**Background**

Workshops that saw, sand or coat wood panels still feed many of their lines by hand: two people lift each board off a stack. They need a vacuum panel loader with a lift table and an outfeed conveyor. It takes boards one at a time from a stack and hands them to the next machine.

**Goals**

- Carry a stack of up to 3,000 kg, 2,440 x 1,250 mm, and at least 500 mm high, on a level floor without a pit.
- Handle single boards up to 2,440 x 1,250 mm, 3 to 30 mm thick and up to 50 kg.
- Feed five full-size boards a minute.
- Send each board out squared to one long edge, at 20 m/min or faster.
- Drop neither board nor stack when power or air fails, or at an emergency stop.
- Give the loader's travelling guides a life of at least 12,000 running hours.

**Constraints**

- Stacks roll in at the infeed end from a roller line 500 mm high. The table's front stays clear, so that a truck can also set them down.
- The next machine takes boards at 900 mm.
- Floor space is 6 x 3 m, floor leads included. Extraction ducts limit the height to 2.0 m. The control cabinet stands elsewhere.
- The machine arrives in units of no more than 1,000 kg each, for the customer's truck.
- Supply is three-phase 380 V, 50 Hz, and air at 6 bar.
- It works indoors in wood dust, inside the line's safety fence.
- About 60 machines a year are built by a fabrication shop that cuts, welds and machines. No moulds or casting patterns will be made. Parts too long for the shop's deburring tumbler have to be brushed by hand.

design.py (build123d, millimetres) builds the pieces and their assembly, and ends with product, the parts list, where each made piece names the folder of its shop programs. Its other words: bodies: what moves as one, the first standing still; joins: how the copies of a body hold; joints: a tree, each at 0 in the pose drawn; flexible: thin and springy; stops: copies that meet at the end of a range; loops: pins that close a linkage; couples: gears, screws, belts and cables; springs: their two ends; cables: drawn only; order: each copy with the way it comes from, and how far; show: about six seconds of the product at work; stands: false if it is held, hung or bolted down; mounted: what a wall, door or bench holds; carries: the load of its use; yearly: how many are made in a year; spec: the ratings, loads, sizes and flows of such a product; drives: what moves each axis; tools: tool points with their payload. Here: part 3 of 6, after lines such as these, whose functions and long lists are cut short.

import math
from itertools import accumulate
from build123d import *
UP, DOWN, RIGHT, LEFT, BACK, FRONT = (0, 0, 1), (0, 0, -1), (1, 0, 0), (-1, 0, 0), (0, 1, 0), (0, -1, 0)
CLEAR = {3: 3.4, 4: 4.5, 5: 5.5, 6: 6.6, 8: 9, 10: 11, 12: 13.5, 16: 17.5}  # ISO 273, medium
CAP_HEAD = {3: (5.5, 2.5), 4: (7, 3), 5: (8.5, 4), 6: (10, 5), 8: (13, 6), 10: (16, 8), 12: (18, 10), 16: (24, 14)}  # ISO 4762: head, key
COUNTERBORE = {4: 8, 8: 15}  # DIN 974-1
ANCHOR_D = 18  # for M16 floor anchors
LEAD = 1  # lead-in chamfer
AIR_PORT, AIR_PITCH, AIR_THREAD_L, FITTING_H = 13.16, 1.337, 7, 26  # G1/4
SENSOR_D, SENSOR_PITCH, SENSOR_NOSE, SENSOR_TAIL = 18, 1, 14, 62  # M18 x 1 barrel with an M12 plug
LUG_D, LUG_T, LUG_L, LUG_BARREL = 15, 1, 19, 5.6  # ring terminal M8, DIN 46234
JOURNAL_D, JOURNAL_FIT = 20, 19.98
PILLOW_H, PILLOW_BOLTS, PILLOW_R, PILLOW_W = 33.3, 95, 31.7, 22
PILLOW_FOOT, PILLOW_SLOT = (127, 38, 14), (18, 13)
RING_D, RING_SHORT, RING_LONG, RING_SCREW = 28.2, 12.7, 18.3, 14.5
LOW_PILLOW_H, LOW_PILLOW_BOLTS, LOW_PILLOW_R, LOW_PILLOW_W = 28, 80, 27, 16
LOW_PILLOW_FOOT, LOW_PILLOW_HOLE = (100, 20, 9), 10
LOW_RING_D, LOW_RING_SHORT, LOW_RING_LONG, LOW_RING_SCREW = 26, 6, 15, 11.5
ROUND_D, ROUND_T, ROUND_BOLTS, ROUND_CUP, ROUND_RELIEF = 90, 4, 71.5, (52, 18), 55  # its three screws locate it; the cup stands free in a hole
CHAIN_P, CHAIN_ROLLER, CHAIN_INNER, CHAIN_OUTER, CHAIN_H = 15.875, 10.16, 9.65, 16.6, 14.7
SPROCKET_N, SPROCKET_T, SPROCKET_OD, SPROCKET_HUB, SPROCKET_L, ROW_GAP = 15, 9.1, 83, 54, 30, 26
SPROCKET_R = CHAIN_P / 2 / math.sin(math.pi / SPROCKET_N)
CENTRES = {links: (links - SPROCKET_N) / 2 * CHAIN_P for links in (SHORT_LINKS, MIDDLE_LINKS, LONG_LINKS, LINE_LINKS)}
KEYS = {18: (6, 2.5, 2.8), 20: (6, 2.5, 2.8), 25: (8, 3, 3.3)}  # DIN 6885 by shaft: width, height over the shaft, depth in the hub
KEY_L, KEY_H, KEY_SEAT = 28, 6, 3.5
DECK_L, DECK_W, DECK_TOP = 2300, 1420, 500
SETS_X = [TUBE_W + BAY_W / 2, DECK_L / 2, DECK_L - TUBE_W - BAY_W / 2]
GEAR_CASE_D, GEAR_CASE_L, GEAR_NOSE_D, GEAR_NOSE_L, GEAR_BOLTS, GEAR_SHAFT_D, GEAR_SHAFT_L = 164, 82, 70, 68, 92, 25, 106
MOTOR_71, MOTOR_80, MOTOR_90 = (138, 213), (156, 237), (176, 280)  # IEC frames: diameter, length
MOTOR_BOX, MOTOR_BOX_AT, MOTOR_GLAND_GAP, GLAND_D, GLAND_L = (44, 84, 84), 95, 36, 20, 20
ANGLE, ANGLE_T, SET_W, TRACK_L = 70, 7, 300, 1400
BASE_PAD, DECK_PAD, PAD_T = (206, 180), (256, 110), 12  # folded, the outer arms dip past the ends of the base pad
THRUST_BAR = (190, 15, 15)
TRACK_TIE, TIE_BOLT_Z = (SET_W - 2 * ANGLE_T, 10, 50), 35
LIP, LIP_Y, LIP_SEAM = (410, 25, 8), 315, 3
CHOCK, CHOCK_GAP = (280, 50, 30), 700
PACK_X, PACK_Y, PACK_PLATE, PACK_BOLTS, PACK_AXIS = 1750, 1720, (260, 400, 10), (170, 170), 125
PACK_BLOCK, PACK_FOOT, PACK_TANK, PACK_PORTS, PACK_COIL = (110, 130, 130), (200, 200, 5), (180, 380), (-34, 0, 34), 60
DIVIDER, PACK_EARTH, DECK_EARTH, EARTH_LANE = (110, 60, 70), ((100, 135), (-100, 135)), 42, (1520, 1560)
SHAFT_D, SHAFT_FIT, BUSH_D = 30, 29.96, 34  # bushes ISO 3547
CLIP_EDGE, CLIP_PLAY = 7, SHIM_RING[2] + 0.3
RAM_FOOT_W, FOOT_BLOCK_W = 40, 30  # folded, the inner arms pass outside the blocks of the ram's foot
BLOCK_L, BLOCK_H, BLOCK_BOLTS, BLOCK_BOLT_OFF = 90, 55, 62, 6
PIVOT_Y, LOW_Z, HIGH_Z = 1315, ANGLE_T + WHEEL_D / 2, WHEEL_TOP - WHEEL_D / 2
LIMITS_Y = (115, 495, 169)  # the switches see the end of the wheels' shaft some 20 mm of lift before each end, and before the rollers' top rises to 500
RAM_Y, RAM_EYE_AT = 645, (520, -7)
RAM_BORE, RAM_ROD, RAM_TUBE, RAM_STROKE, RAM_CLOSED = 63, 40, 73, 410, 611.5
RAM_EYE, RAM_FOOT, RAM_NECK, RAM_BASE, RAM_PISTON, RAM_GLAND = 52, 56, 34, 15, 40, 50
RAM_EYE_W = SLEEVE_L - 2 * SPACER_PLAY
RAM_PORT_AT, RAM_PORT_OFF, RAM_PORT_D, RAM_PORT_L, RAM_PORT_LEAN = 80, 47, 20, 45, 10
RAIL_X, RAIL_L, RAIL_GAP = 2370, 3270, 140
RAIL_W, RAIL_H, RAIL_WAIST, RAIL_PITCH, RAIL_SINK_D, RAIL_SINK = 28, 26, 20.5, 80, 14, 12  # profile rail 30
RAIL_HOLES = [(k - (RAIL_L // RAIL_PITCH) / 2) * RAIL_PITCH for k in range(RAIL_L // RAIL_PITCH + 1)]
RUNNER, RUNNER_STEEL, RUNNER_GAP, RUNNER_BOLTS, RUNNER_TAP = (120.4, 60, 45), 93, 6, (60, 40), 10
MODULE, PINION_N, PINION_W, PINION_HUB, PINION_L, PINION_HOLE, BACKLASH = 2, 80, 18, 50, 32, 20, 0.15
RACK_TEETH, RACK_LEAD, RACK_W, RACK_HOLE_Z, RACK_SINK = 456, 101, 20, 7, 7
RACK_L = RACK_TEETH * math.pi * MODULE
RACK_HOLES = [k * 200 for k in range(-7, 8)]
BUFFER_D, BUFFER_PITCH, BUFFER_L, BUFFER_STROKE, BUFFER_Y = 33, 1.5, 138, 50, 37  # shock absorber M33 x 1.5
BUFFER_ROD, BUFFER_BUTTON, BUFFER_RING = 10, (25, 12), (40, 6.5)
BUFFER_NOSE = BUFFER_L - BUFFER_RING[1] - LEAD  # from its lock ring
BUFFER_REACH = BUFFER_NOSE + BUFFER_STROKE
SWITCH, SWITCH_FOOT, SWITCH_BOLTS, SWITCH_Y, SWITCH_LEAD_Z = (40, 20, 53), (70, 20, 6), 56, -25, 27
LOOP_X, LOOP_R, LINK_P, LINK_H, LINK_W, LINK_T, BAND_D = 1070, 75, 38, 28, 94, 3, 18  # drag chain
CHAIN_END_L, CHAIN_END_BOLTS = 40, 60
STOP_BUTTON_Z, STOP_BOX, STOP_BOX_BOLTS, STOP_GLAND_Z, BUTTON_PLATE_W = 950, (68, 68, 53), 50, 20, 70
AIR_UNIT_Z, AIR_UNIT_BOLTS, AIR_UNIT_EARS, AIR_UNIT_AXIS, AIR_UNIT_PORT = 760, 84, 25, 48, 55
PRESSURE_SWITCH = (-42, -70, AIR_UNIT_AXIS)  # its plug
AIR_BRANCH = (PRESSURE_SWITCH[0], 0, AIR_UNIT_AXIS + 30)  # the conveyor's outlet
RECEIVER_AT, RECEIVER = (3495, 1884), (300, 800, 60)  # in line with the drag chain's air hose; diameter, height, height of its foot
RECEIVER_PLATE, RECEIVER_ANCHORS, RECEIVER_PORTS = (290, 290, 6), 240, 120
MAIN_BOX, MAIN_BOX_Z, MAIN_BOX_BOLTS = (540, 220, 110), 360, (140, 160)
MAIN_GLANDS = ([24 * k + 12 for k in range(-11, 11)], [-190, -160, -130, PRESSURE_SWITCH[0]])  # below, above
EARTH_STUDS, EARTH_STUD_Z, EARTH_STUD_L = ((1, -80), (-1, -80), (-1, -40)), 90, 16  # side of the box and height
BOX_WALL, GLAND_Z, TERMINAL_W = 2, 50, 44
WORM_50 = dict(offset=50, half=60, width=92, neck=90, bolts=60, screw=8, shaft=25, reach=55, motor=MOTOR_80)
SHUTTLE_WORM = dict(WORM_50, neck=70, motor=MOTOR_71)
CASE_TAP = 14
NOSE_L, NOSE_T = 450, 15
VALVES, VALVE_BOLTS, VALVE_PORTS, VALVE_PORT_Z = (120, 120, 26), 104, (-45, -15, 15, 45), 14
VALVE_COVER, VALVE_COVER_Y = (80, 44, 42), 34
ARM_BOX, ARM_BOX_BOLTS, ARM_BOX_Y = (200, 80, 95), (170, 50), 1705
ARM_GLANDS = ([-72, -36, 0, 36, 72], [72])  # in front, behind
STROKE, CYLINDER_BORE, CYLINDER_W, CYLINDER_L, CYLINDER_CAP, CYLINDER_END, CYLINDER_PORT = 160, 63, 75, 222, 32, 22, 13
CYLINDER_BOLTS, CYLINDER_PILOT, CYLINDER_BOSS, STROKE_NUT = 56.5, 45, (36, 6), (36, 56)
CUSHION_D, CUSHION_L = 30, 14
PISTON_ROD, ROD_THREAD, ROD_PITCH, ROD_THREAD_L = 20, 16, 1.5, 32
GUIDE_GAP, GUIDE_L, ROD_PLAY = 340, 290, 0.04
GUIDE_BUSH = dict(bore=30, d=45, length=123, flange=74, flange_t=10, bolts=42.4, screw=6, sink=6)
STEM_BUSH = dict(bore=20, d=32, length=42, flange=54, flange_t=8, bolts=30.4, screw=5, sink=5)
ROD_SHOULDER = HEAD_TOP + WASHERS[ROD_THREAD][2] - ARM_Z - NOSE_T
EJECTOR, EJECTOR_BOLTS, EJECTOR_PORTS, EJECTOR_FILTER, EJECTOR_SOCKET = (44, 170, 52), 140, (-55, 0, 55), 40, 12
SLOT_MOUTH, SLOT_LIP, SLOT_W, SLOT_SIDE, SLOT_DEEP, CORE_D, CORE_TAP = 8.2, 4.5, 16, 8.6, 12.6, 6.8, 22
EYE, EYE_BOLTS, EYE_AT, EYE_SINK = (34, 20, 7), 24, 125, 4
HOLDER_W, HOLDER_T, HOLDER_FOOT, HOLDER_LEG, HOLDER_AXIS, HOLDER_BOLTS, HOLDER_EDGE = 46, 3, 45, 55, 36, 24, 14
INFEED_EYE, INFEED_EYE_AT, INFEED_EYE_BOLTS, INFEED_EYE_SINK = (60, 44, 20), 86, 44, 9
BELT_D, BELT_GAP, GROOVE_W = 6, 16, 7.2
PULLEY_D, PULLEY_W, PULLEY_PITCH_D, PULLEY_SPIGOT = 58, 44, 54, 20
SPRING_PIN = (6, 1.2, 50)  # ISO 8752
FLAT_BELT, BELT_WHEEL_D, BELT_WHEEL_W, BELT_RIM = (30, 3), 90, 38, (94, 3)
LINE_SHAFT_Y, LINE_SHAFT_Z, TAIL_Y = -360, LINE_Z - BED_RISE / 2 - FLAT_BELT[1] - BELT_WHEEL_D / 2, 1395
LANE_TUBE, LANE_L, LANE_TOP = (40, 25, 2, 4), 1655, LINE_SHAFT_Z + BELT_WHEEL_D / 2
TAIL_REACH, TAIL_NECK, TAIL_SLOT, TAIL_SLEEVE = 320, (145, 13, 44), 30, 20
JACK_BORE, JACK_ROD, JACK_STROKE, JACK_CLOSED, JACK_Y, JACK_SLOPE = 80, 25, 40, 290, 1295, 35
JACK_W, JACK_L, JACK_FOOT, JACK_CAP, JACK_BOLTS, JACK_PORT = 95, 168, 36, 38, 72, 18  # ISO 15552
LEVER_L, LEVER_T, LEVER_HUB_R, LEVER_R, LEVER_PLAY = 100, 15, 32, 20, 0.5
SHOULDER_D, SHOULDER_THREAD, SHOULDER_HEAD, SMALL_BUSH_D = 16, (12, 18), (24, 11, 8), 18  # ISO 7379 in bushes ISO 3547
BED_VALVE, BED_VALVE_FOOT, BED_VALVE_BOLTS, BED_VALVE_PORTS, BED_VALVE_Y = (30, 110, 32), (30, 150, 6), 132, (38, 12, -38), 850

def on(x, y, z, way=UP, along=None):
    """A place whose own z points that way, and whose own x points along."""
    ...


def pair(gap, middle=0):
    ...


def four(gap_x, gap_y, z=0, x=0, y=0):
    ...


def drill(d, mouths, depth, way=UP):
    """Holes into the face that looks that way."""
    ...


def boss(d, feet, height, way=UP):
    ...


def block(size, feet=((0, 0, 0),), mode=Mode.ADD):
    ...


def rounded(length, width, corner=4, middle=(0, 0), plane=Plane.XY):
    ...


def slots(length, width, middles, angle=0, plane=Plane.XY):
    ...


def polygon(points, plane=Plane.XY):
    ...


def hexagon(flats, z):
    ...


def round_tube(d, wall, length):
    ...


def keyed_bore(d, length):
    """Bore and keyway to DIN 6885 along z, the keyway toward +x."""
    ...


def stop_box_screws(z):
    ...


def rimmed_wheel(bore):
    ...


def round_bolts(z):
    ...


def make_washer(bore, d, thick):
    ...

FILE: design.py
def make_bush(length):
    return round_tube(BUSH_D, (BUSH_D - SHAFT_D) / 2, length)


def make_small_bush():
    return make_washer(SHOULDER_D, SMALL_BUSH_D, LEVER_T)


def make_pillow_block():
    """The shaft lies along z, the foot toward -y."""
    length, width, thick = PILLOW_FOOT
    sole = Plane(on(0, -PILLOW_H, 0, BACK))
    with BuildPart() as housing:
        Cylinder(PILLOW_R, PILLOW_W)
        chamfer(housing.edges().filter_by(GeomType.CIRCLE), 2.5)
        extrude(rounded(length, width, 10, plane=sole), amount=thick)
        extrude(polygon([(-35, -PILLOW_H), (35, -PILLOW_H), (30, 0), (-30, 0)]), amount=8, both=True)
        extrude(slots(*PILLOW_SLOT, [(x, 0) for x in pair(PILLOW_BOLTS)], plane=sole), amount=thick, mode=Mode.SUBTRACT)
        with Locations(on(0, 0, 0, (1, 1, 0), UP)):  # grease nipple
            Cylinder(3, PILLOW_R + 6, align=(Align.CENTER, Align.CENTER, Align.MIN))
        Cylinder(RING_D / 2 + 0.05, width, mode=Mode.SUBTRACT)
        for z, way in zip(pair(PILLOW_W), (DOWN, UP)):  # the seals lie deep
            drill(38, [(0, 0, z)], 3, way)
    return housing.part


def low_pillow_bolts():
    return [(x, LOW_PILLOW_FOOT[2] - LOW_PILLOW_H, 0) for x in pair(LOW_PILLOW_BOLTS)]


def make_low_pillow_block():
    """The shaft lies along z, the foot toward -y."""
    length, width, thick = LOW_PILLOW_FOOT
    with BuildPart() as housing:
        Cylinder(LOW_PILLOW_R, LOW_PILLOW_W)
        Box(2 * LOW_PILLOW_R, LOW_PILLOW_H, LOW_PILLOW_W, align=(Align.CENTER, Align.MAX, Align.CENTER))
        extrude(rounded(length, width, 5, plane=Plane(on(0, -LOW_PILLOW_H, 0, BACK))), amount=thick)
        drill(LOW_PILLOW_HOLE, low_pillow_bolts(), thick, BACK)
        Cylinder(LOW_RING_D / 2 + 0.05, width, mode=Mode.SUBTRACT)
        for z, way in zip(pair(LOW_PILLOW_W), (DOWN, UP)):  # the seals lie deep
            drill(36, [(0, 0, z)], 2, way)
    return housing.part


def make_flange_housing():
    cup_d, cup_w = ROUND_CUP
    with BuildPart() as housing:
        Cylinder(cup_d / 2, cup_w)
        fillet(housing.edges().filter_by(GeomType.CIRCLE), 4)
        Cylinder(ROUND_D / 2, ROUND_T)
        drill(CLEAR[8], round_bolts(ROUND_T / 2), ROUND_T)
        Cylinder(RING_D / 2 + 0.05, cup_w, mode=Mode.SUBTRACT)
        for z, way in zip(pair(cup_w), (DOWN, UP)):  # the seals lie deep
            drill(40, [(0, 0, z)], 2, way)
    return housing.part


def inner_ring(d, short, long, screw_d, screw_z):
    with BuildPart() as ring:
        boss(d, [(0, 0, -short)], short + long)
        drill(JOURNAL_D, [(0, 0, long)], short + long)
        drill(screw_d, [(0, d / 2, screw_z)], d / 2, BACK)
    return ring.part


def make_pillow_ring():
    return inner_ring(RING_D, RING_SHORT, RING_LONG, 6, RING_SCREW)


def make_low_pillow_ring():
    return inner_ring(LOW_RING_D, LOW_RING_SHORT, LOW_RING_LONG, 5, LOW_RING_SCREW)


def sprocket_outline():
    seat, pitch = 0.51 * CHAIN_ROLLER, 360 / SPROCKET_N
    low = Vector(SPROCKET_R, 0) + Vector(-seat, 0).rotate(Axis.Z, -62)
    tip = Vector(SPROCKET_OD / 2, 0).rotate(Axis.Z, 0.43 * pitch)
    points = [Vector(tip.X, -tip.Y), Vector(low.X, -low.Y), Vector(SPROCKET_R - seat, 0), low, tip]
    gaps = [[point.rotate(Axis.Z, k * pitch) for point in points] for k in range(SPROCKET_N)]
    with BuildSketch() as outline:
        with BuildLine():
            for gap, following in zip(gaps, gaps[1:] + gaps[:1]):
                ThreePointArc(*gap[1:4])
                Polyline(*gap[3:], *following[:2])
        make_face()
    return outline.sketch


def sprocket(bore, rows, length, pinned=False):
    """The first row is centred on z = 0; a tooth gap and the keyway point along +x."""
    with BuildPart() as wheel:
        for z in rows:
            extrude(Pos(0, 0, z) * sprocket_outline(), amount=SPROCKET_T / 2, both=True)
        boss(SPROCKET_HUB, [(0, 0, -SPROCKET_T / 2)], length)
        if pinned:
            Cylinder(bore / 2, 2 * length, mode=Mode.SUBTRACT)
            drill(SPRING_PIN[0], [(SPROCKET_HUB / 2, 0, ROW_GAP / 2)], SPROCKET_HUB, RIGHT)
        else:
            keyed_bore(bore, length)
            drill(6, [(SPROCKET_HUB / 2, 0, ROW_GAP / 2)], SPROCKET_HUB / 2, RIGHT)
    return wheel.part


def make_twin_sprocket():
    return sprocket(JOURNAL_D, (0, ROW_GAP), ROW_GAP + SPROCKET_T)


def make_motor_sprocket():
    return sprocket(GEAR_SHAFT_D, (0,), SPROCKET_L)


def make_shaft_sprocket():
    return sprocket(JOURNAL_D, (0,), SPROCKET_L, pinned=True)


def make_chain(links, lead=0):
    span = CENTRES[links]
    run = span / CHAIN_P
    pins = [k + lead for k in range(links // 2)]
    half = [Vector(k * CHAIN_P, SPROCKET_R) if k < run else Vector(span, 0) + Vector(0, SPROCKET_R).rotate(Axis.Z, (run - k) * 360 / SPROCKET_N) for k in pins]
    with BuildPart() as chain:
        with BuildSketch(Plane.XY.offset(CHAIN_INNER / 2), Plane.XY.offset(-CHAIN_OUTER / 2)):
            with Locations((span / 2, 0)):
                SlotCenterToCenter(span, 2 * SPROCKET_R + CHAIN_H)
                SlotCenterToCenter(span, 2 * SPROCKET_R - CHAIN_H, mode=Mode.SUBTRACT)
        extrude(amount=(CHAIN_OUTER - CHAIN_INNER) / 2)
        with Locations(*half, *[Vector(span, 0) - pin for pin in half]):
            Cylinder(CHAIN_ROLLER / 2, CHAIN_INNER)
    return chain.part


def make_round_belt(span):
    r = PULLEY_PITCH_D / 2
    with BuildPart() as belt:
        with BuildLine() as cord:
            ThreePointArc((0, r), (-r, 0), (0, -r))
            Line((0, -r), (span, -r))
            ThreePointArc((span, -r), (span + r, 0), (span, r))
            Line((span, r), (0, r))
        for stretch in cord.wire().order_edges():
            with BuildSketch(Plane(stretch @ 0, x_dir=UP, z_dir=stretch % 0)):
                Circle(BELT_D / 2)
            sweep(path=stretch)
    return belt.part


def make_cross_belt():
    (width, thick), span = FLAT_BELT, TAIL_Y - LINE_SHAFT_Y
    with BuildPart() as belt:
        with BuildSketch():
            SlotCenterToCenter(span, BELT_WHEEL_D + 2 * thick)
            SlotCenterToCenter(span, BELT_WHEEL_D, mode=Mode.SUBTRACT)
        extrude(amount=width / 2, both=True)
    return belt.part


def make_tail_wheel():
    return rimmed_wheel(TAIL_SLEEVE + 0.1)


def make_tail_sleeve():
    """The inner rings of the tail wheel's bearings."""
    return round_tube(TAIL_SLEEVE, (TAIL_SLEEVE - 10.1) / 2, LANE_TUBE[0])


def ram_eye(z, way, width):
    with Locations(on(0, 0, z, RIGHT)):
        Cylinder(RAM_EYE / 2, width)
    boss(RAM_ROD - 2 * LEAD, [(0, 0, z)], RAM_FOOT, way)
    drill(SHAFT_D, [(width / 2, 0, z)], width, RIGHT)


def ram_port():
    """The mouth of the elbow under the barrel."""
    return Pos(0, RAM_PORT_OFF, RAM_PORT_AT) * Rot(-RAM_PORT_LEAN, 0, 0) * Pos(0, 0, RAM_PORT_L)


def make_ram_barrel():
    floor = RAM_FOOT + RAM_BASE
    room = RAM_PISTON + RAM_STROKE
    with BuildPart() as barrel:
        boss(RAM_TUBE, [(0, 0, RAM_FOOT)], RAM_BASE + room + RAM_GLAND)
        chamfer(barrel.edges().filter_by(GeomType.CIRCLE), 3)
        ram_eye(0, UP, RAM_FOOT_W)
        boss(RAM_PORT_D + 2, [(0, 0, RAM_PORT_AT)], RAM_PORT_OFF + RAM_PORT_D / 2 + 2, BACK)
        with Locations(ram_port()):  # G3/8 port with the hose-burst valve
            Cylinder(RAM_PORT_D / 2, RAM_PORT_L, align=(Align.CENTER, Align.CENTER, Align.MAX))
            Cylinder(4, RAM_PORT_L, align=(Align.CENTER, Align.CENTER, Align.MAX), mode=Mode.SUBTRACT)
        drill(10, [(0, RAM_PORT_OFF + 6, RAM_PORT_AT)], RAM_PORT_OFF, BACK)
        drill(4, [(0, RAM_TUBE / 2, floor + room - 3)], RAM_TUBE / 2, BACK)  # breather
        drill(RAM_BORE, [(0, 0, floor + room)], room)
        drill(RAM_ROD + 0.1, [(0, 0, floor + room + RAM_GLAND)], RAM_GLAND)
    return barrel.part


def make_ram_rod():
    """It bottoms on the rod's end, which leaves room for the oil to get behind the piston."""
    floor = RAM_FOOT + RAM_BASE
    with BuildPart() as rod:
        boss(RAM_BORE - 0.1, [(0, 0, floor + RAM_BASE)], RAM_PISTON - RAM_BASE)
        boss(RAM_ROD, [(0, 0, floor)], RAM_CLOSED - RAM_NECK - floor)
        ram_eye(RAM_CLOSED, DOWN, RAM_EYE_W)
    return rod.part


def motor_glands(size):
    """The mouths of the two glands on a motor's terminal box."""
    return [on(size[0] / 2 + MOTOR_BOX[0] / 2 - 6, MOTOR_BOX[1] / 2 + GLAND_L, z, BACK) for z in pair(MOTOR_GLAND_GAP, MOTOR_BOX_AT)]


def motor(size):
    """An IEC motor from its flange on z = 0 to its fan cowl, the terminal box toward +x."""
    d, length = size
    cowl = 0.7 * length
    with BuildPart() as body:
        boss(d, [(0, 0, cowl)], length - cowl)
        fillet(body.edges().group_by(Axis.Z)[-1], 0.12 * d)
        with BuildSketch(Plane.XY.offset(length)):  # air inlet
            with Locations(*[mesh for mesh in GridLocations(0.1 * d, 0.1 * d, 7, 7).local_locations if 0 < mesh.position.length < d / 3]):
                Rectangle(0.07 * d, 0.07 * d)
        extrude(amount=-4, mode=Mode.SUBTRACT)
        boss(0.76 * d, [(0, 0, 0)], 20)
        boss(0.94 * d, [(0, 0, 20)], 16)
        with BuildSketch(Plane.XY.offset(36)):
            Circle(0.42 * d)
            with PolarLocations(0.44 * d, 24):
                Rectangle(0.1 * d, 3)
        extrude(amount=cowl - 36)
        box = rounded(*MOTOR_BOX[1:], 8, (0, MOTOR_BOX_AT), Plane.YZ.offset(d / 2 + MOTOR_BOX[0] - 8))
        extrude(box, amount=-MOTOR_BOX[0] - 18)
        with Locations(*motor_glands(size)):
            Cylinder(GLAND_D / 2, GLAND_L, align=(Align.CENTER, Align.CENTER, Align.MAX))
    return body.part


def output_shaft(d, inside, reach):
    width, proud, _ = KEYS[d]
    with BuildPart() as shaft:
        boss(d - ROD_PLAY, [(0, 0, -inside)], inside + reach)
        chamfer(shaft.edges().group_by(Axis.Z)[-1], LEAD)
        boss(2 * d, [(0, 0, 10 - inside)], 20)
        extrude(slots(KEY_L, width, [(0, reach - KEY_L / 2 - 3)], 90, Plane.YZ), amount=d / 2 + proud)
    return shaft.part


def shaft_room(d, inside, reach):
    drill(d + 0.06, [(0, 0, reach)], inside + reach + 1)
    drill(2 * d + 2, [(0, 0, 30.1 - inside)], 20.2)


def deck_motor_seat():
    return on(0, 0, -GEAR_CASE_L, DOWN)

def make_deck_gearmotor():
    with BuildPart() as case:
        boss(GEAR_CASE_D, [(0, 0, 0)], GEAR_CASE_L, DOWN)
        fillet(case.edges().group_by(Axis.Z)[0], 18)
        boss(GEAR_NOSE_D, [(0, 0, 0)], GEAR_NOSE_L)
        add(deck_motor_seat() * motor(MOTOR_80))
        drill(8, four(GEAR_BOLTS, GEAR_BOLTS), CASE_TAP)
        shaft_room(GEAR_SHAFT_D, 50, GEAR_NOSE_L)
    return case.part


def make_deck_gearmotor_shaft():
    return output_shaft(GEAR_SHAFT_D, 50, GEAR_SHAFT_L)


def worm_motor_seat(size):
    return on(size["offset"], size["neck"], -size["width"] / 2, BACK, LEFT)


def worm_gearmotor(size):
    """The output side lies on z = 0; the motor stands along +y."""
    offset, half, width = size["offset"], size["half"], size["width"]
    with BuildPart() as case:
        extrude(rounded(2 * half + offset / 2, 2 * half, 12, (offset / 4, 0)), amount=-width)
        boss(0.8 * width, [(offset, half, -width / 2)], size["neck"] - half, BACK)
        boss(1.3 * half, [(0, 0, -width)], 4, DOWN)
        add(worm_motor_seat(size) * motor(size["motor"]))
        drill(size["screw"], four(size["bolts"], size["bolts"]), CASE_TAP)
        shaft_room(size["shaft"], width / 2 + 20, 0)
    return case.part


def make_shuttle_gearmotor():
    return worm_gearmotor(SHUTTLE_WORM)


def make_shuttle_gearmotor_shaft():
    return output_shaft(SHUTTLE_WORM["shaft"], SHUTTLE_WORM["width"] / 2 + 20, SHUTTLE_WORM["reach"])


def make_line_gearmotor():
    return worm_gearmotor(WORM_50)


def make_line_gearmotor_shaft():
    return output_shaft(WORM_50["shaft"], WORM_50["width"] / 2 + 20, WORM_50["reach"])


def pack_motor_seat():
    return on(PACK_BLOCK[0] / 2, 0, PACK_AXIS, RIGHT, BACK)


def make_power_pack():
    """Valve block on its foot, between the pump's motor and the tank."""
    length, width, height = PACK_BLOCK
    with BuildPart() as pack:
        boss(PACK_TANK[0] - 40, [(-length / 2, 0, PACK_AXIS)], 60, LEFT)
        boss(PACK_TANK[0], [(-length / 2 - 60, 0, PACK_AXIS)], PACK_TANK[1] - 60, LEFT)
        fillet(pack.edges().group_by(Axis.X)[0], 20)
        boss(36, [(-PACK_TANK[1] / 2, 0, PACK_AXIS)], PACK_TANK[0] / 2 + 25)  # filler and breather
        block(PACK_FOOT)
        block((length, width, PACK_AXIS + height / 2))
        boss(38, [(0, 0, PACK_AXIS + height / 2)], PACK_COIL)  # coil of the lowering valve
        block(DIVIDER, [(0, -(width + DIVIDER[1]) / 2, PACK_AXIS - DIVIDER[2] / 2)])  # the flow divider keeps the deck level under a short stack
        boss(22, [(x, -width / 2 - DIVIDER[1], PACK_AXIS) for x in PACK_PORTS], GLAND_L, FRONT)
        add(pack_motor_seat() * motor(MOTOR_90))
        drill(CLEAR[8], four(*PACK_BOLTS, PACK_FOOT[2]), PACK_FOOT[2])
    return pack.part


def rail_section(play):
    w, n, h = RAIL_W / 2 + play, RAIL_WAIST / 2 + play, RAIL_H
    half = [(w, -play), (w, 0.45 * h), (n, 0.58 * h), (n, 0.68 * h), (w, 0.8 * h), (w, h + play)]
    return polygon(half + [(-y, z) for y, z in half[::-1]], Plane.YZ)


def make_rail():
    mouths = [(x, 0, RAIL_H) for x in RAIL_HOLES]
    with BuildPart() as rail:
        extrude(rail_section(0), amount=RAIL_L / 2, both=True)
        drill(CLEAR[8], mouths, RAIL_H)
        drill(RAIL_SINK_D, mouths, RAIL_SINK)
    return rail.part


def make_runner():
    length, width, height = RUNNER
    with BuildPart() as runner:
        block((RUNNER_STEEL, width, height - RUNNER_GAP), [(0, 0, RUNNER_GAP)])
        block((length, width - 1.4, height - RUNNER_GAP - 1.3), [(0, 0, RUNNER_GAP)])
        extrude(rail_section(0.05), amount=length, both=True, mode=Mode.SUBTRACT)
        drill(8, four(*RUNNER_BOLTS, height), RUNNER_TAP)
    return runner.part


def make_rack():
    pitch, slope = math.pi * MODULE, math.tan(math.radians(20))
    tip, root, floor = pitch / 4 + MODULE * slope, pitch / 4 - 1.25 * MODULE * slope, RACK_W - 2.25 * MODULE
    gaps = [(k + 0.5) * pitch - RACK_L / 2 for k in range(RACK_TEETH)]
    teeth = [point for x in gaps for point in ((x - tip, RACK_W), (x - root, floor), (x + root, floor), (x + tip, RACK_W))]
    mouths = [(x, -RACK_W / 2, RACK_HOLE_Z) for x in RACK_HOLES]
    with BuildPart() as rack:
        outline = polygon([(-RACK_L / 2, RACK_W), *teeth, (RACK_L / 2, RACK_W), (RACK_L / 2, 0), (-RACK_L / 2, 0)], Plane.XZ.offset(RACK_W / 2))
        extrude(outline, amount=RACK_W, dir=BACK)
        drill(CLEAR[6], mouths, RACK_W, FRONT)
        drill(11, mouths, RACK_SINK, FRONT)
    return rack.part


def make_buffer():
    """Its lock ring bears on z = 0."""
    with BuildPart() as body:
        boss(BUFFER_D, [(0, 0, BUFFER_NOSE)], BUFFER_L, DOWN)
        chamfer(body.edges().filter_by(GeomType.CIRCLE), LEAD)
        boss(BUFFER_RING[0], [(0, 0, 0)], BUFFER_RING[1], DOWN)
        drill(BUFFER_BUTTON[0] + 1, [(0, 0, BUFFER_NOSE)], BUFFER_BUTTON[1])
        drill(BUFFER_ROD, [(0, 0, BUFFER_NOSE)], BUFFER_NOSE)
    return body.part


def make_buffer_rod():
    with BuildPart() as rod:
        boss(BUFFER_BUTTON[0], [(0, 0, BUFFER_REACH)], BUFFER_BUTTON[1], DOWN)
        chamfer(rod.edges().group_by(Axis.Z)[-1], LEAD)
        boss(BUFFER_ROD, [(0, 0, BUFFER_STROKE)], BUFFER_NOSE)
    return rod.part


def make_block_sensor():
    """Looks up at the carriage plate."""
    with BuildPart() as sensor:
        block(SWITCH)
        block(SWITCH_FOOT)
        drill(CLEAR[5], [(x, 0, SWITCH_FOOT[2]) for x in pair(SWITCH_BOLTS)], SWITCH_FOOT[2])
    return sensor.part


def band_gap():
    return LINK_W - 2 * LINK_T - BAND_D - 1


def make_chain_end():
    """The drag chain hooks in from -x."""
    with BuildPart() as end:
        block((CHAIN_END_L, LINK_W, LINK_T))
        block((CHAIN_END_L, LINK_T, LINK_H), [(0, y, 0) for y in pair(LINK_W - LINK_T)])
        block((2 * LINK_T, LINK_W - band_gap(), LINK_H), [(LINK_T - CHAIN_END_L / 2, y, 0) for y in pair(band_gap())])
        drill(CLEAR[6], [(0, y, LINK_T) for y in pair(CHAIN_END_BOLTS)], LINK_T)
    return end.part


def make_drag_chain():
    with BuildPart() as bend:
        with BuildSketch():
            with Locations(*[(-LOOP_R, y) for y in pair(LINK_W - LINK_T)]):
                Rectangle(LINK_H, LINK_T)
        revolve(axis=Axis.Y)
        for turn in range(15, 180, 30):  # cross bars
            with Locations(*[Rot(0, -turn, 0) * Pos(0, 0, r) for r in pair(LINK_H - 4, LOOP_R)]):
                Box(22, LINK_W - LINK_T, 2)
        split(bisect_by=Plane.YZ, keep=Keep.BOTTOM)
        block((5 * LINK_P, LINK_T, LINK_H), [(2.5 * LINK_P, y, -LOOP_R - LINK_H / 2) for y in pair(LINK_W - LINK_T)])
        block((22, LINK_W - LINK_T, 2), [((k + 0.5) * LINK_P, 0, -r - 1) for k in range(5) for r in pair(LINK_H - 4, LOOP_R)])
    return bend.part


def ball_bush(size):
    """Its flange lies under z = 0, counterbored from below."""
    under = -size["flange_t"]
    mouths = four(size["bolts"], size["bolts"], under)
    with BuildPart() as bush:
        boss(size["d"] - ROD_PLAY, [(0, 0, under)], size["length"])
        chamfer(bush.edges().group_by(Axis.Z)[-1], LEAD)
        boss(size["flange"], [(0, 0, under)], -under)
        drill(size["bore"], [(0, 0, under)], size["length"], DOWN)
        drill(CLEAR[size["screw"]], mouths, -under, DOWN)
        drill(CAP_HEAD[size["screw"]][0] + 0.7, mouths, size["sink"], DOWN)
    return bush.part


def make_guide_bush():
    return ball_bush(GUIDE_BUSH)


def make_stem_bush():
    return ball_bush(STEM_BUSH)


def cylinder_ports():
    return [(0, CYLINDER_W / 2, z) for z in pair(CYLINDER_L - 2 * CYLINDER_PORT, CYLINDER_L / 2)]


def reed_switches():
    """Beside the piston at each end of its stroke."""
    return [(x, 0, z) for x, z in zip(pair(CYLINDER_W), pair(STROKE, CYLINDER_L / 2))]


def make_air_cylinder():
    """Stands on its mounting face, the rod pointing down."""
    with BuildPart() as body:
        for z in (0, CYLINDER_L - CYLINDER_CAP):
            extrude(rounded(CYLINDER_W, CYLINDER_W, 7, plane=Plane.XY.offset(z)), amount=CYLINDER_CAP)
        boss(CYLINDER_BORE + 5, [(0, 0, 0)], CYLINDER_L)
        boss(8, four(CYLINDER_BOLTS, CYLINDER_BOLTS), CYLINDER_L)  # tie rods
        boss(CYLINDER_PILOT - 0.1, [(0, 0, 0)], NOSE_T - 1, DOWN)
        boss(CYLINDER_BOSS[0], [(0, 0, CYLINDER_L)], CYLINDER_BOSS[1])
        with Locations(*reed_switches()):
            Box(12, 14, 22)
        drill(CYLINDER_BORE, [(0, 0, CYLINDER_L - CYLINDER_END)], CYLINDER_L - 2 * CYLINDER_END)
        drill(CUSHION_D, [(0, 0, z) for z in (CYLINDER_END, CYLINDER_L - CYLINDER_END + CUSHION_L)], CUSHION_L)  # cushion chambers
        Cylinder(PISTON_ROD / 2 + 0.05, 3 * CYLINDER_L, mode=Mode.SUBTRACT)
        drill(8, four(CYLINDER_BOLTS, CYLINDER_BOLTS), CASE_TAP + 2, DOWN)
        drill(AIR_PORT, cylinder_ports(), 10, BACK)
        drill(5, cylinder_ports(), CYLINDER_W / 2, BACK)  # from each port into its cushion chamber
        drill(5, [(0, CYLINDER_W / 2 - 10, CYLINDER_L - CYLINDER_PORT)], CYLINDER_L - 2 * CYLINDER_PORT)  # bypasses, without their needles
    return body.part


def make_air_cylinder_rod():
    shoulder, nut, collar = ROD_SHOULDER, CYLINDER_L + CYLINDER_BOSS[1] + STROKE, CUSHION_L - LEAD
    with BuildPart() as rod:
        boss(STROKE_NUT[0], [(0, 0, nut)], STROKE_NUT[1])
        chamfer(rod.edges().group_by(Axis.Z)[-1], 10)
        boss(PISTON_ROD, [(0, 0, shoulder)], nut - shoulder)
        boss(CYLINDER_BORE - 0.1, [(0, 0, CYLINDER_END + STROKE)], CYLINDER_L - 2 * CYLINDER_END - STROKE)
        boss(CUSHION_D - 0.1, [(0, 0, z) for z in (CYLINDER_END + STROKE - collar, CYLINDER_L - CYLINDER_END)], collar)  # cushion collars
        boss(ROD_THREAD, [(0, 0, shoulder)], ROD_THREAD_L, DOWN)
    return rod.part


def jack_eye(z, neck, way):
    with Locations(on(0, 0, z, BACK)):
        Cylinder(LEVER_R, LEVER_T)
    with Locations(on(0, 0, z, way)):
        Box(JACK_ROD, LEVER_T, neck, align=(Align.CENTER, Align.CENTER, Align.MIN))
    drill(SHOULDER_D, [(0, LEVER_T / 2, z)], LEVER_T, BACK)


def jack_ports():
    """The mouths of its two throttle fittings, and the plug of its reed switches."""
    return [on(0, -JACK_W / 2 - GLAND_L, JACK_FOOT + z, FRONT) for z in (JACK_PORT, JACK_L - JACK_PORT, JACK_L / 2)]


def make_bed_cylinder():
    """Its rear eye lies on the origin, the rod pointing up."""
    top = JACK_FOOT + JACK_L
    with BuildPart() as body:
        for z in (JACK_FOOT, top - JACK_CAP):
            extrude(rounded(JACK_W, JACK_W, 9, plane=Plane.XY.offset(z)), amount=JACK_CAP)
        extrude(rounded(JACK_W - 4, JACK_W - 4, 14, plane=Plane.XY.offset(JACK_FOOT)), amount=JACK_L)  # profile barrel
        for z, way in ((JACK_FOOT, DOWN), (top, UP)):  # the sockets of its cap screws
            drill(13, four(JACK_BOLTS, JACK_BOLTS, z), 4, way)
        boss(CYLINDER_PILOT, [(0, 0, top)], 24)
        jack_eye(0, JACK_FOOT, UP)
        with Locations(*jack_ports()):
            Cylinder(9, GLAND_L + 7, align=(Align.CENTER, Align.CENTER, Align.MAX))
        drill(JACK_BORE, [(0, 0, top - JACK_CAP)], JACK_L - 2 * JACK_CAP)
        drill(JACK_ROD + 10, [(0, 0, top - JACK_PORT / 2)], JACK_L - JACK_PORT)  # cushion chambers
        drill(JACK_ROD + 0.1, [(0, 0, top + 24)], JACK_CAP + 24)
        drill(7, [port.position for port in jack_ports()[:2]], JACK_W / 2 + GLAND_L, FRONT)
    return body.part


def make_bed_cylinder_rod():
    floor = JACK_FOOT + JACK_CAP
    with BuildPart() as rod:
        boss(JACK_BORE - 0.1, [(0, 0, floor)], JACK_L - 2 * JACK_CAP - JACK_STROKE)
        boss(JACK_ROD, [(0, 0, floor)], JACK_CLOSED - JACK_FOOT - floor)
        extrude(hexagon(30, JACK_CLOSED - JACK_FOOT), amount=-10)  # the eye's lock nut
        jack_eye(JACK_CLOSED, JACK_FOOT, DOWN)
    return rod.part


def bed_valve_ports():
    """Its two outlets, the plug of its coils, and its inlet."""
    width, _, height = BED_VALVE
    return [on(0, y, height + GLAND_L) for y in BED_VALVE_PORTS] + [on(width / 2 + GLAND_L, BED_VALVE_PORTS[1], height / 2, RIGHT)]


def make_bed_valve():
    with BuildPart() as valve:
        block(BED_VALVE)
        block(BED_VALVE_FOOT)
        with Locations(*bed_valve_ports()):
            Cylinder(9, GLAND_L, align=(Align.CENTER, Align.CENTER, Align.MAX))
        boss(14, [(BED_VALVE[0] / 2, y, BED_VALVE[2] / 2) for y in pair(44, BED_VALVE_PORTS[1])], GLAND_L, RIGHT)  # silencers
        drill(CLEAR[8], [(0, y, BED_VALVE_FOOT[2]) for y in pair(BED_VALVE_BOLTS)], BED_VALVE_FOOT[2])
    return valve.part


def make_air_fitting():
    with BuildPart() as fitting:
        extrude(hexagon(20, 0), amount=5.5)
        boss(19, [(0, 0, 0)], FITTING_H)
        boss(AIR_PORT, [(0, 0, 0)], AIR_THREAD_L, DOWN)
        drill(7, [(0, 0, FITTING_H)], FITTING_H + AIR_THREAD_L)
    return fitting.part


def make_valve_island():
    length, width, height = VALVES
    with BuildPart() as island:
        block(VALVES)
        block((44, 67, 24), [(0, -22, height)])  # double pilot check valve
        block((27, 67, 35), [(0, -22, height + 24)])  # 5/3 valve
        block(VALVE_COVER, [(0, VALVE_COVER_Y, height)])  # coils under their cover
        boss(18, [(x, -width / 2, VALVE_PORT_Z) for x in VALVE_PORTS], GLAND_L, FRONT)
        boss(18, [(x, width / 2, VALVE_PORT_Z) for x in (-40, 0, 40)], GLAND_L, BACK)  # supply and two silencers
        boss(15, [(0, VALVE_COVER_Y, height + VALVE_COVER[2])], GLAND_L)  # M12 plug
        drill(CLEAR[5], [(x, 0, height) for x in pair(VALVE_BOLTS)], height)
        drill(10, [(x, 0, height) for x in pair(VALVE_BOLTS)], height / 2)
    return island.part


def make_ejector():
    """Hangs from z = 0; air in the middle port, vacuum at the outer two."""
    width, length, height = EJECTOR
    with BuildPart() as ejector:
        extrude(rounded(width, length), amount=-height)
        boss(32, [(0, length / 2, -height / 2)], 70, BACK)  # silencer
        boss(38, [(0, -length / 2, -height / 2)], EJECTOR_FILTER, FRONT)  # filter and vacuum switch
        boss(19, [(width / 2, y, -height / 2) for y in EJECTOR_PORTS], GLAND_L, RIGHT)
        block((width / 2, 50, 16), [(0, y, -height - 16) for y in pair(60)])  # suction and blow-off valves
        boss(12, [(-width / 2, 0, -height / 2)], EJECTOR_SOCKET, LEFT)  # for the float switch's lead
        drill(5, [(0, y, 0) for y in pair(EJECTOR_BOLTS)], CASE_TAP)
    return ejector.part


def make_air_unit():
    """Filter-regulator with gauge on its wall bracket; y is up."""
    with BuildPart() as unit:
        extrude(rounded(AIR_UNIT_BOLTS + 20, 74), amount=3)
        block((56, 56, AIR_UNIT_AXIS + 28))
        boss(44, [(0, -28, AIR_UNIT_AXIS)], 105, FRONT)  # bowl
        boss(38, [(0, 28, AIR_UNIT_AXIS)], 55, BACK)  # knob
        boss(42, [(0, 0, AIR_UNIT_AXIS + 28)], 22)  # gauge
        boss(20, [(-AIR_UNIT_PORT, 0, AIR_UNIT_AXIS)], 2 * AIR_UNIT_PORT, RIGHT)
        boss(18, [PRESSURE_SWITCH], -PRESSURE_SWITCH[1], BACK)
        boss(16, [AIR_BRANCH], AIR_BRANCH[2] - AIR_UNIT_AXIS, DOWN)
        block((40, 50, 40), [(AIR_UNIT_PORT + 20, 0, AIR_UNIT_AXIS - 20)])  # shut-off valve
        boss(30, [(AIR_UNIT_PORT + 20, 25, AIR_UNIT_AXIS)], 25, BACK)
        drill(19, [(AIR_UNIT_PORT + 40, 0, AIR_UNIT_AXIS)], 14, RIGHT)  # G1/2 inlet
        drill(CLEAR[5], [(x, AIR_UNIT_EARS, 3) for x in pair(AIR_UNIT_BOLTS)], 3)
    return unit.part


def receiver_ports():
    """The mouths of its inlet, which holds the non-return valve, and of its outlet."""
    return [on(x, 0, RECEIVER[1] + RECEIVER[2] + GLAND_L) for x in pair(RECEIVER_PORTS)]


def make_air_receiver():
    """Feeds the arm alone, so that a board can still be set down when the air fails."""
    d, height, foot = RECEIVER
    with BuildPart() as tank:
        boss(d, [(0, 0, foot)], height)
        fillet(tank.edges().filter_by(GeomType.CIRCLE), d / 5)
        boss(d / 2, [(0, 0, 0)], 2 * foot)
        block(RECEIVER_PLATE)
        drill(ANCHOR_D, four(RECEIVER_ANCHORS, RECEIVER_ANCHORS, RECEIVER_PLATE[2]), RECEIVER_PLATE[2])
        with Locations(*receiver_ports()):
            Cylinder(14, GLAND_L, align=(Align.CENTER, Align.CENTER, Align.MAX))
        boss(18, [(0, y, foot + height) for y in pair(110)], 2 * GLAND_L)  # safety valve and vent valve
    return tank.part


def make_barrel_sensor(nose=SENSOR_NOSE):
    """Looks along +z; its lock nut bears on z = 0."""
    with BuildPart() as sensor:
        boss(SENSOR_D, [(0, 0, -30)], 30 + nose)
        extrude(hexagon(24, 0), amount=-4)
        boss(14.5, [(0, 0, -30)], SENSOR_TAIL - 30, DOWN)
    return sensor.part


def make_flat_sensor():
    with BuildPart() as sensor:
        extrude(rounded(*EYE[:2], 2), amount=EYE[2])
        drill(CLEAR[3], [(x, 0, EYE[2]) for x in pair(EYE_BOLTS)], EYE[2])
        drill(6.2, [(x, 0, EYE[2]) for x in pair(EYE_BOLTS)], EYE_SINK)
        drill(5, [(0, -EYE[1] / 2, EYE[2] / 2)], 0.5, FRONT)  # lens
    return sensor.part


def make_infeed_sensor():
    """Looks along +x."""
    length, width, thick = INFEED_EYE
    mouths = [(x, 0, thick) for x in pair(INFEED_EYE_BOLTS)]
    with BuildPart() as sensor:
        extrude(rounded(length, width, 2), amount=thick)
        boss(14.5, [(-length / 2, 0, thick / 2)], GLAND_L, LEFT)  # M12 plug
        drill(CLEAR[4], mouths, thick)
        drill(COUNTERBORE[4], mouths, INFEED_EYE_SINK)
        drill(12, [(length / 2, y, thick / 2) for y in pair(width / 2)], 0.5, RIGHT)  # lenses
    return sensor.part


def make_stop_box():
    mouths = stop_box_screws(STOP_BOX[2])
    with BuildPart() as box:
        extrude(rounded(*STOP_BOX[:2]), amount=STOP_BOX[2])
        boss(GLAND_D, [(0, -STOP_BOX[1] / 2, STOP_GLAND_Z)], GLAND_L, FRONT)
        drill(CLEAR[5], mouths, STOP_BOX[2])
        drill(10, mouths, STOP_BOX[2] - 4)
    return box.part


def make_stop_button():
    with BuildPart() as button:
        boss(40, [(0, 0, 20)], 19)
        fillet(button.edges().group_by(Axis.Z)[-1], 8)
        boss(29.5, [(0, 0, 0)], 20)
    return button.part


def box_glands(size, glands):
    """The mouths of a box's glands: those toward -y, and those toward +y."""
    return [[on(x, y, GLAND_Z, way) for x in row] for row, y, way in zip(glands, pair(size[1] + 2 * GLAND_L), (FRONT, BACK))]


def enclosure(size, glands, bolts, screw):
    length, width, height = size
    with BuildPart() as box:
        extrude(rounded(length, width), amount=height)
        extrude(rounded(length - 2 * BOX_WALL, width - 2 * BOX_WALL, 2, plane=Plane.XY.offset(BOX_WALL)), amount=height, mode=Mode.SUBTRACT)
        with Locations(*[mouth for row in box_glands(size, glands) for mouth in row]):
            Cylinder(GLAND_D / 2, GLAND_L, align=(Align.CENTER, Align.CENTER, Align.MAX))
            Cylinder(5.5, GLAND_L + BOX_WALL, align=(Align.CENTER, Align.CENTER, Align.MAX), mode=Mode.SUBTRACT)
        drill(CLEAR[screw], four(*bolts, BOX_WALL), BOX_WALL)
    return box.part


def enclosure_lid(size):
    with BuildPart() as lid:
        extrude(rounded(*size[:2]), amount=BOX_WALL)
        boss(8, four(size[0] - 20, size[1] - 20, BOX_WALL), 2)  # captive screws
    return lid.part


def terminal_row(size):
    count = (size[0] - 50) // 8
    with BuildPart() as row:
        block((8 * count, TERMINAL_W, GLAND_Z + 10))
        block((4, 5, 6), [(8 * k - 4 * (count - 1), y, GLAND_Z + 4) for k in range(count) for y in pair(26)], Mode.SUBTRACT)
    return row.part


def earth_studs():
    return [on(side * (MAIN_BOX[0] / 2 + EARTH_STUD_L), y, EARTH_STUD_Z, (side, 0, 0)) for side, y in EARTH_STUDS]


def make_main_box():
    with BuildPart() as box:
        add(enclosure(MAIN_BOX, MAIN_GLANDS, MAIN_BOX_BOLTS, 5))
        with Locations(*earth_studs()):
            Cylinder(4, EARTH_STUD_L, align=(Align.CENTER, Align.CENTER, Align.MAX))
        for y in pair(100):  # keyed multipole sockets for the cabinet's power and signal leads
            wall = Plane.YZ.offset(MAIN_BOX[0] / 2)
            extrude(rounded(84, 44, middle=(y, GLAND_Z), plane=wall), amount=28)
            extrude(rounded(74, 34, middle=(y, GLAND_Z), plane=wall.offset(28)), amount=-16, mode=Mode.SUBTRACT)
            boss(6, [(MAIN_BOX[0] / 2, y + 28, GLAND_Z + 9)], 24, RIGHT)
    return box.part


def make_main_box_lid():
    return enclosure_lid(MAIN_BOX)


def make_main_terminals():
    return terminal_row(MAIN_BOX)


def make_arm_box():
    return enclosure(ARM_BOX, ARM_GLANDS, ARM_BOX_BOLTS, 5)


def make_arm_box_lid():
    return enclosure_lid(ARM_BOX)


def make_arm_terminals():
    return terminal_row(ARM_BOX)


# ---------------------------------------------------------------- where each copy stands, what it moves with, and when it goes in

PLACES, BODIES, JOINS, ORDER = {}, {"frame": []}, [], []
JOINTS, LOOPS, COUPLES, STOPS, SPRINGS, CABLES = [], [], [], [], [], []


def way_of(place, way=UP):
    """A direction of a place, in the product's frame."""
    return [round(v, 6) + 0.0 for v in (place * Pos(*way)).position - place.position]


def holes(place, mouths, way=UP, along=None):
    return [place * on(*mouth, way, along) for mouth in mouths]


def note(piece, places, body="frame"):
    """Notes copies of a piece and gives their names."""
    known = PLACES.setdefault(piece, [])
    names = [f"{piece}-{len(known) + k + 1}" for k in range(len(places))]
    known += places
    BODIES.setdefault(body, []).extend(names)
    return names


def put(steps, piece, places, body="frame", way=None, travel=120):
    """Notes copies and the steps that bring them in: from that way, or each along its own z."""
    names, sides = note(piece, places, body), {}
    for name, place in zip(names, places):
        sides.setdefault(tuple(way or way_of(place)), []).append(name)
    steps += [{"put": some, "from": side, "travel": travel} for side, some in sides.items()]
    return names


def put_unit(steps, parts, way=UP, travel=120):
    """The parts of one bought unit, each (piece, place, body), go in together."""
    names = [note(piece, [place], body)[0] for piece, place, body in parts]
    steps.append({"put": names, "from": way, "travel": travel})
    return names


def aside(name):
    """Starts a group that is built aside; gives its entry in the order and its steps."""
    title = f"{name} {sum(step.get('group', '').rpartition(' ')[0] == name for step in ORDER) + 1}"
    ORDER.append({"group": title, "steps": []})
    return ORDER[-1], ORDER[-1]["steps"]


def bring(steps, group, way=UP, travel=150, **moves):
    """Brings a finished group in, straight or by other moves; it is built before the steps that take it."""
    ORDER.remove(group)
    ORDER.insert(next((k for k, step in enumerate(ORDER) if step.get("steps") is steps), len(ORDER)), group)
    steps.append({"put": ["@" + group["group"]], **(moves or {"from": way, "travel": travel})})


def screw(steps, d, length, places, body="frame", room=15):
    return put(steps, f"Screw M{d}x{length}", places, body, travel=length + room)


def slot_screws(steps, nuts, length, grip, places, body="frame", room=15):
    """M8 screws through grip into T-slot nuts, which join the step that slides a profile's nuts in."""
    nuts["put"] += note("Slot nut", [place * Pos(0, 0, -grip - SLOT_LIP) for place in places], body)
    return screw(steps, 8, length, places, body, room)


def with_nuts(piece, place, length, body="frame"):
    """A profile built aside with its slot nuts."""
    group, steps = aside(piece.lower())
    name = put(steps, piece, [place], body)[0]
    steps.append({"put": [], "from": way_of(place, RIGHT), "travel": length + 30})
    return group, steps[-1], name


def join(how, first, second):
    JOINS.extend([a, b, how] for a in first for b in second)


def hinge(body, carrier, at, axis, **more):
    JOINTS.append({"name": body, "type": "hinge", "on": carrier, "moves": body, "at": list(at), "axis": axis, **more})


def slide(name, body, carrier, at, axis, span, **more):
    JOINTS.append({"name": name, "type": "slide", "on": carrier, "moves": body, "at": list(at), "axis": axis, "range": span, **more})


def lock_ring(steps, place, shaft):
    put(steps, "Set screw M6x5", holes(place, [(0, JOURNAL_D / 2 + 5, RING_SCREW)], BACK), shaft, travel=30)


def fit_bearing(steps, place, carrier, shaft, way, travel=60):
    """Slides a pillow block onto its shaft and runs the set screw down; gives the seats of its two bolts."""
    put_unit(steps, [("Pillow block", place, carrier), ("Pillow ring", place, shaft)], way, travel)
    lock_ring(steps, place, shaft)
    return holes(place, [(x, PILLOW_FOOT[2] - PILLOW_H, 0) for x in pair(PILLOW_BOLTS)], BACK)


def fit_low_bearing(steps, place, shaft, way, travel=60):
    """The same for a low pillow block of the roller bed."""
    put_unit(steps, [("Low pillow block", place, "bed"), ("Low pillow ring", place, shaft)], way, travel)
    put(steps, "Set screw M5x5", holes(place, [(0, JOURNAL_D / 2 + 5, LOW_RING_SCREW)], BACK), shaft, travel=30)
    return holes(place, low_pillow_bolts(), BACK)


def fit_sprocket(steps, piece, place, bore, body, way, travel=60):
    name = put(steps, piece, [place], body, way, travel)[0]
    put(steps, "Set screw M6x10", holes(place, [(bore / 2 + KEYS[bore][1] + 10, 0, ROW_GAP / 2)], RIGHT), body, travel=40)
    return name


def fit_key(steps, shaft, z, body):
    put(steps, "Key", holes(shaft, [(JOURNAL_D / 2 - KEY_SEAT, 0, z)], RIGHT, UP), body, travel=20)


def fit_loop(piece, places, body):
    names = note(piece, places, body)
    ORDER.append({"put": names, "in_place": "wound"})
    return names[0]


def fit_roller_end(steps, tube, plug, stub, place, body):
    plugs = put(steps, plug, [place], body)
    join("weld", plugs, tube)
    join("press", put(steps, stub, [place], body), plugs)


def fit_earth(steps, place, nuts=None, body="frame"):
    """A lug under a screw of its own, on a spot that is bare of paint."""
    put(steps, "Earth lug", [place], body, travel=20)
    seat = [place * Pos(0, 0, LUG_T)]
    if nuts:
        slot_screws(steps, nuts, 12, LUG_T, seat)
    else:
        screw(steps, 8, 10, seat, body)


def fit_sensor(place, body="frame", piece="Light sensor"):
    put(ORDER, "Sensor holder", [place], body, travel=40)
    screw(ORDER, 4, 8, holes(place, [(x, HOLDER_FOOT - HOLDER_EDGE, HOLDER_T) for x in pair(HOLDER_BOLTS)]), body)
    put(ORDER, piece, holes(place, [(0, HOLDER_T, HOLDER_AXIS)], FRONT), body, way_of(place, BACK), 30)


def fit_stop_button(place):
    put_unit(ORDER, [("Stop box", place, "frame"), ("Stop button", place * Pos(0, 0, STOP_BOX[2]), "frame")], way_of(place))
    put(ORDER, "Screw M5x10", holes(place, stop_box_screws(4)))


def bushed(steps, piece, place, body, way, bush="Long bush"):
    group, own = aside(piece.lower())
    join("press", put(own, piece, [place], body), put(own, bush, [place], body))
    bring(steps, group, way, 100)


def fit_clip(steps, shaft, face, body):
    put(steps, "Shim ring", [face], body, travel=20)
    join("snap", put(steps, "Circlip", [face * Pos(0, 0, CLIP_PLAY)], body, travel=20), shaft)


def fit_shaft(steps, piece, middle, face, body):
    x, y, z = middle
    shaft = put(steps, piece, [on(x, y, z, RIGHT)], body, travel=SET_W + 20)
    for u, way in zip(pair(2 * face, x), (LEFT, RIGHT)):
        fit_clip(steps, shaft, on(u, y, z, way), body)


def lay_base():
    """MIG-welded from angle; the lower wheels run captive between the tracks and their lips."""
    group, steps = aside("base")
    rails = put(steps, "Base rail", [on(DECK_L / 2, (DECK_W + TRACK_L) / 2, 0)])
    tracks = []
    for x in SETS_X:
        both = put(steps, "Track", [on(x - SET_W / 2, DECK_W / 2, 0, UP, FRONT)])
        both += put(steps, "Switch track" if x == SETS_X[1] else "Track", [on(x + SET_W / 2, DECK_W / 2, 0, UP, BACK)])
        for track, u in zip(both, pair(SET_W - LIP[1] - 2 * LIP_SEAM, x)):
            join("weld", put(steps, "Track lip", [on(u, LIP_Y, ANGLE, UP, BACK)]), [track])
        ends = zip(pair(TRACK_L - TRACK_TIE[1], DECK_W / 2), (LEFT, RIGHT))
        ties = put(steps, "Track tie", [on(x, y, ANGLE_T, UP, along) for y, along in ends])
        join("weld", ties, both)
        for piece, y, push, bearers in (("Base pad", PIVOT_Y, 1, both + ties[1:]), ("Ram pad", RAM_Y, -1, both)):
            pad = put(steps, piece, [on(x, y, ANGLE_T)])
            join("weld", pad, bearers + put(steps, "Thrust bar", [on(x, y + push * (BLOCK_L + THRUST_BAR[1]) / 2, ANGLE_T + PAD_T)]))
        tracks += both
    join("weld", put(steps, "Pack plate", [on(PACK_X, PACK_Y, 0)]), rails)
    join("weld", rails + put(steps, "Base rail", [on(DECK_L / 2, (DECK_W - TRACK_L) / 2, 0, UP, LEFT)]), tracks)
    put(steps, "Flange bolt M8x16", [on(x, y, TIE_BOLT_Z, way) for x in SETS_X for y, way in zip(pair(TRACK_L + 2 * ANGLE_T, DECK_W / 2), (FRONT, BACK))])
    bring(ORDER, group)
    pack = on(PACK_X, PACK_Y, PACK_PLATE[2])
    put(ORDER, "Power pack", [pack])
    screw(ORDER, 8, 14, holes(pack, four(*PACK_BOLTS, PACK_FOOT[2])))
    for (x, y), along in zip(PACK_EARTH, (RIGHT, LEFT)):
        fit_earth(ORDER, pack * on(x, y, 0, UP, along))
    put(ORDER, "Lift switch", [on(SETS_X[1] + SET_W / 2, y, LOW_Z, LEFT) for y in LIMITS_Y], way=RIGHT)
    shelf = (DECK_W + TRACK_L + ANGLE + ANGLE_T) / 2
    join("rests", put(ORDER, "Service chock", [on(x, shelf, ANGLE_T) for x in pair(CHOCK_GAP, DECK_L / 2)]), rails)
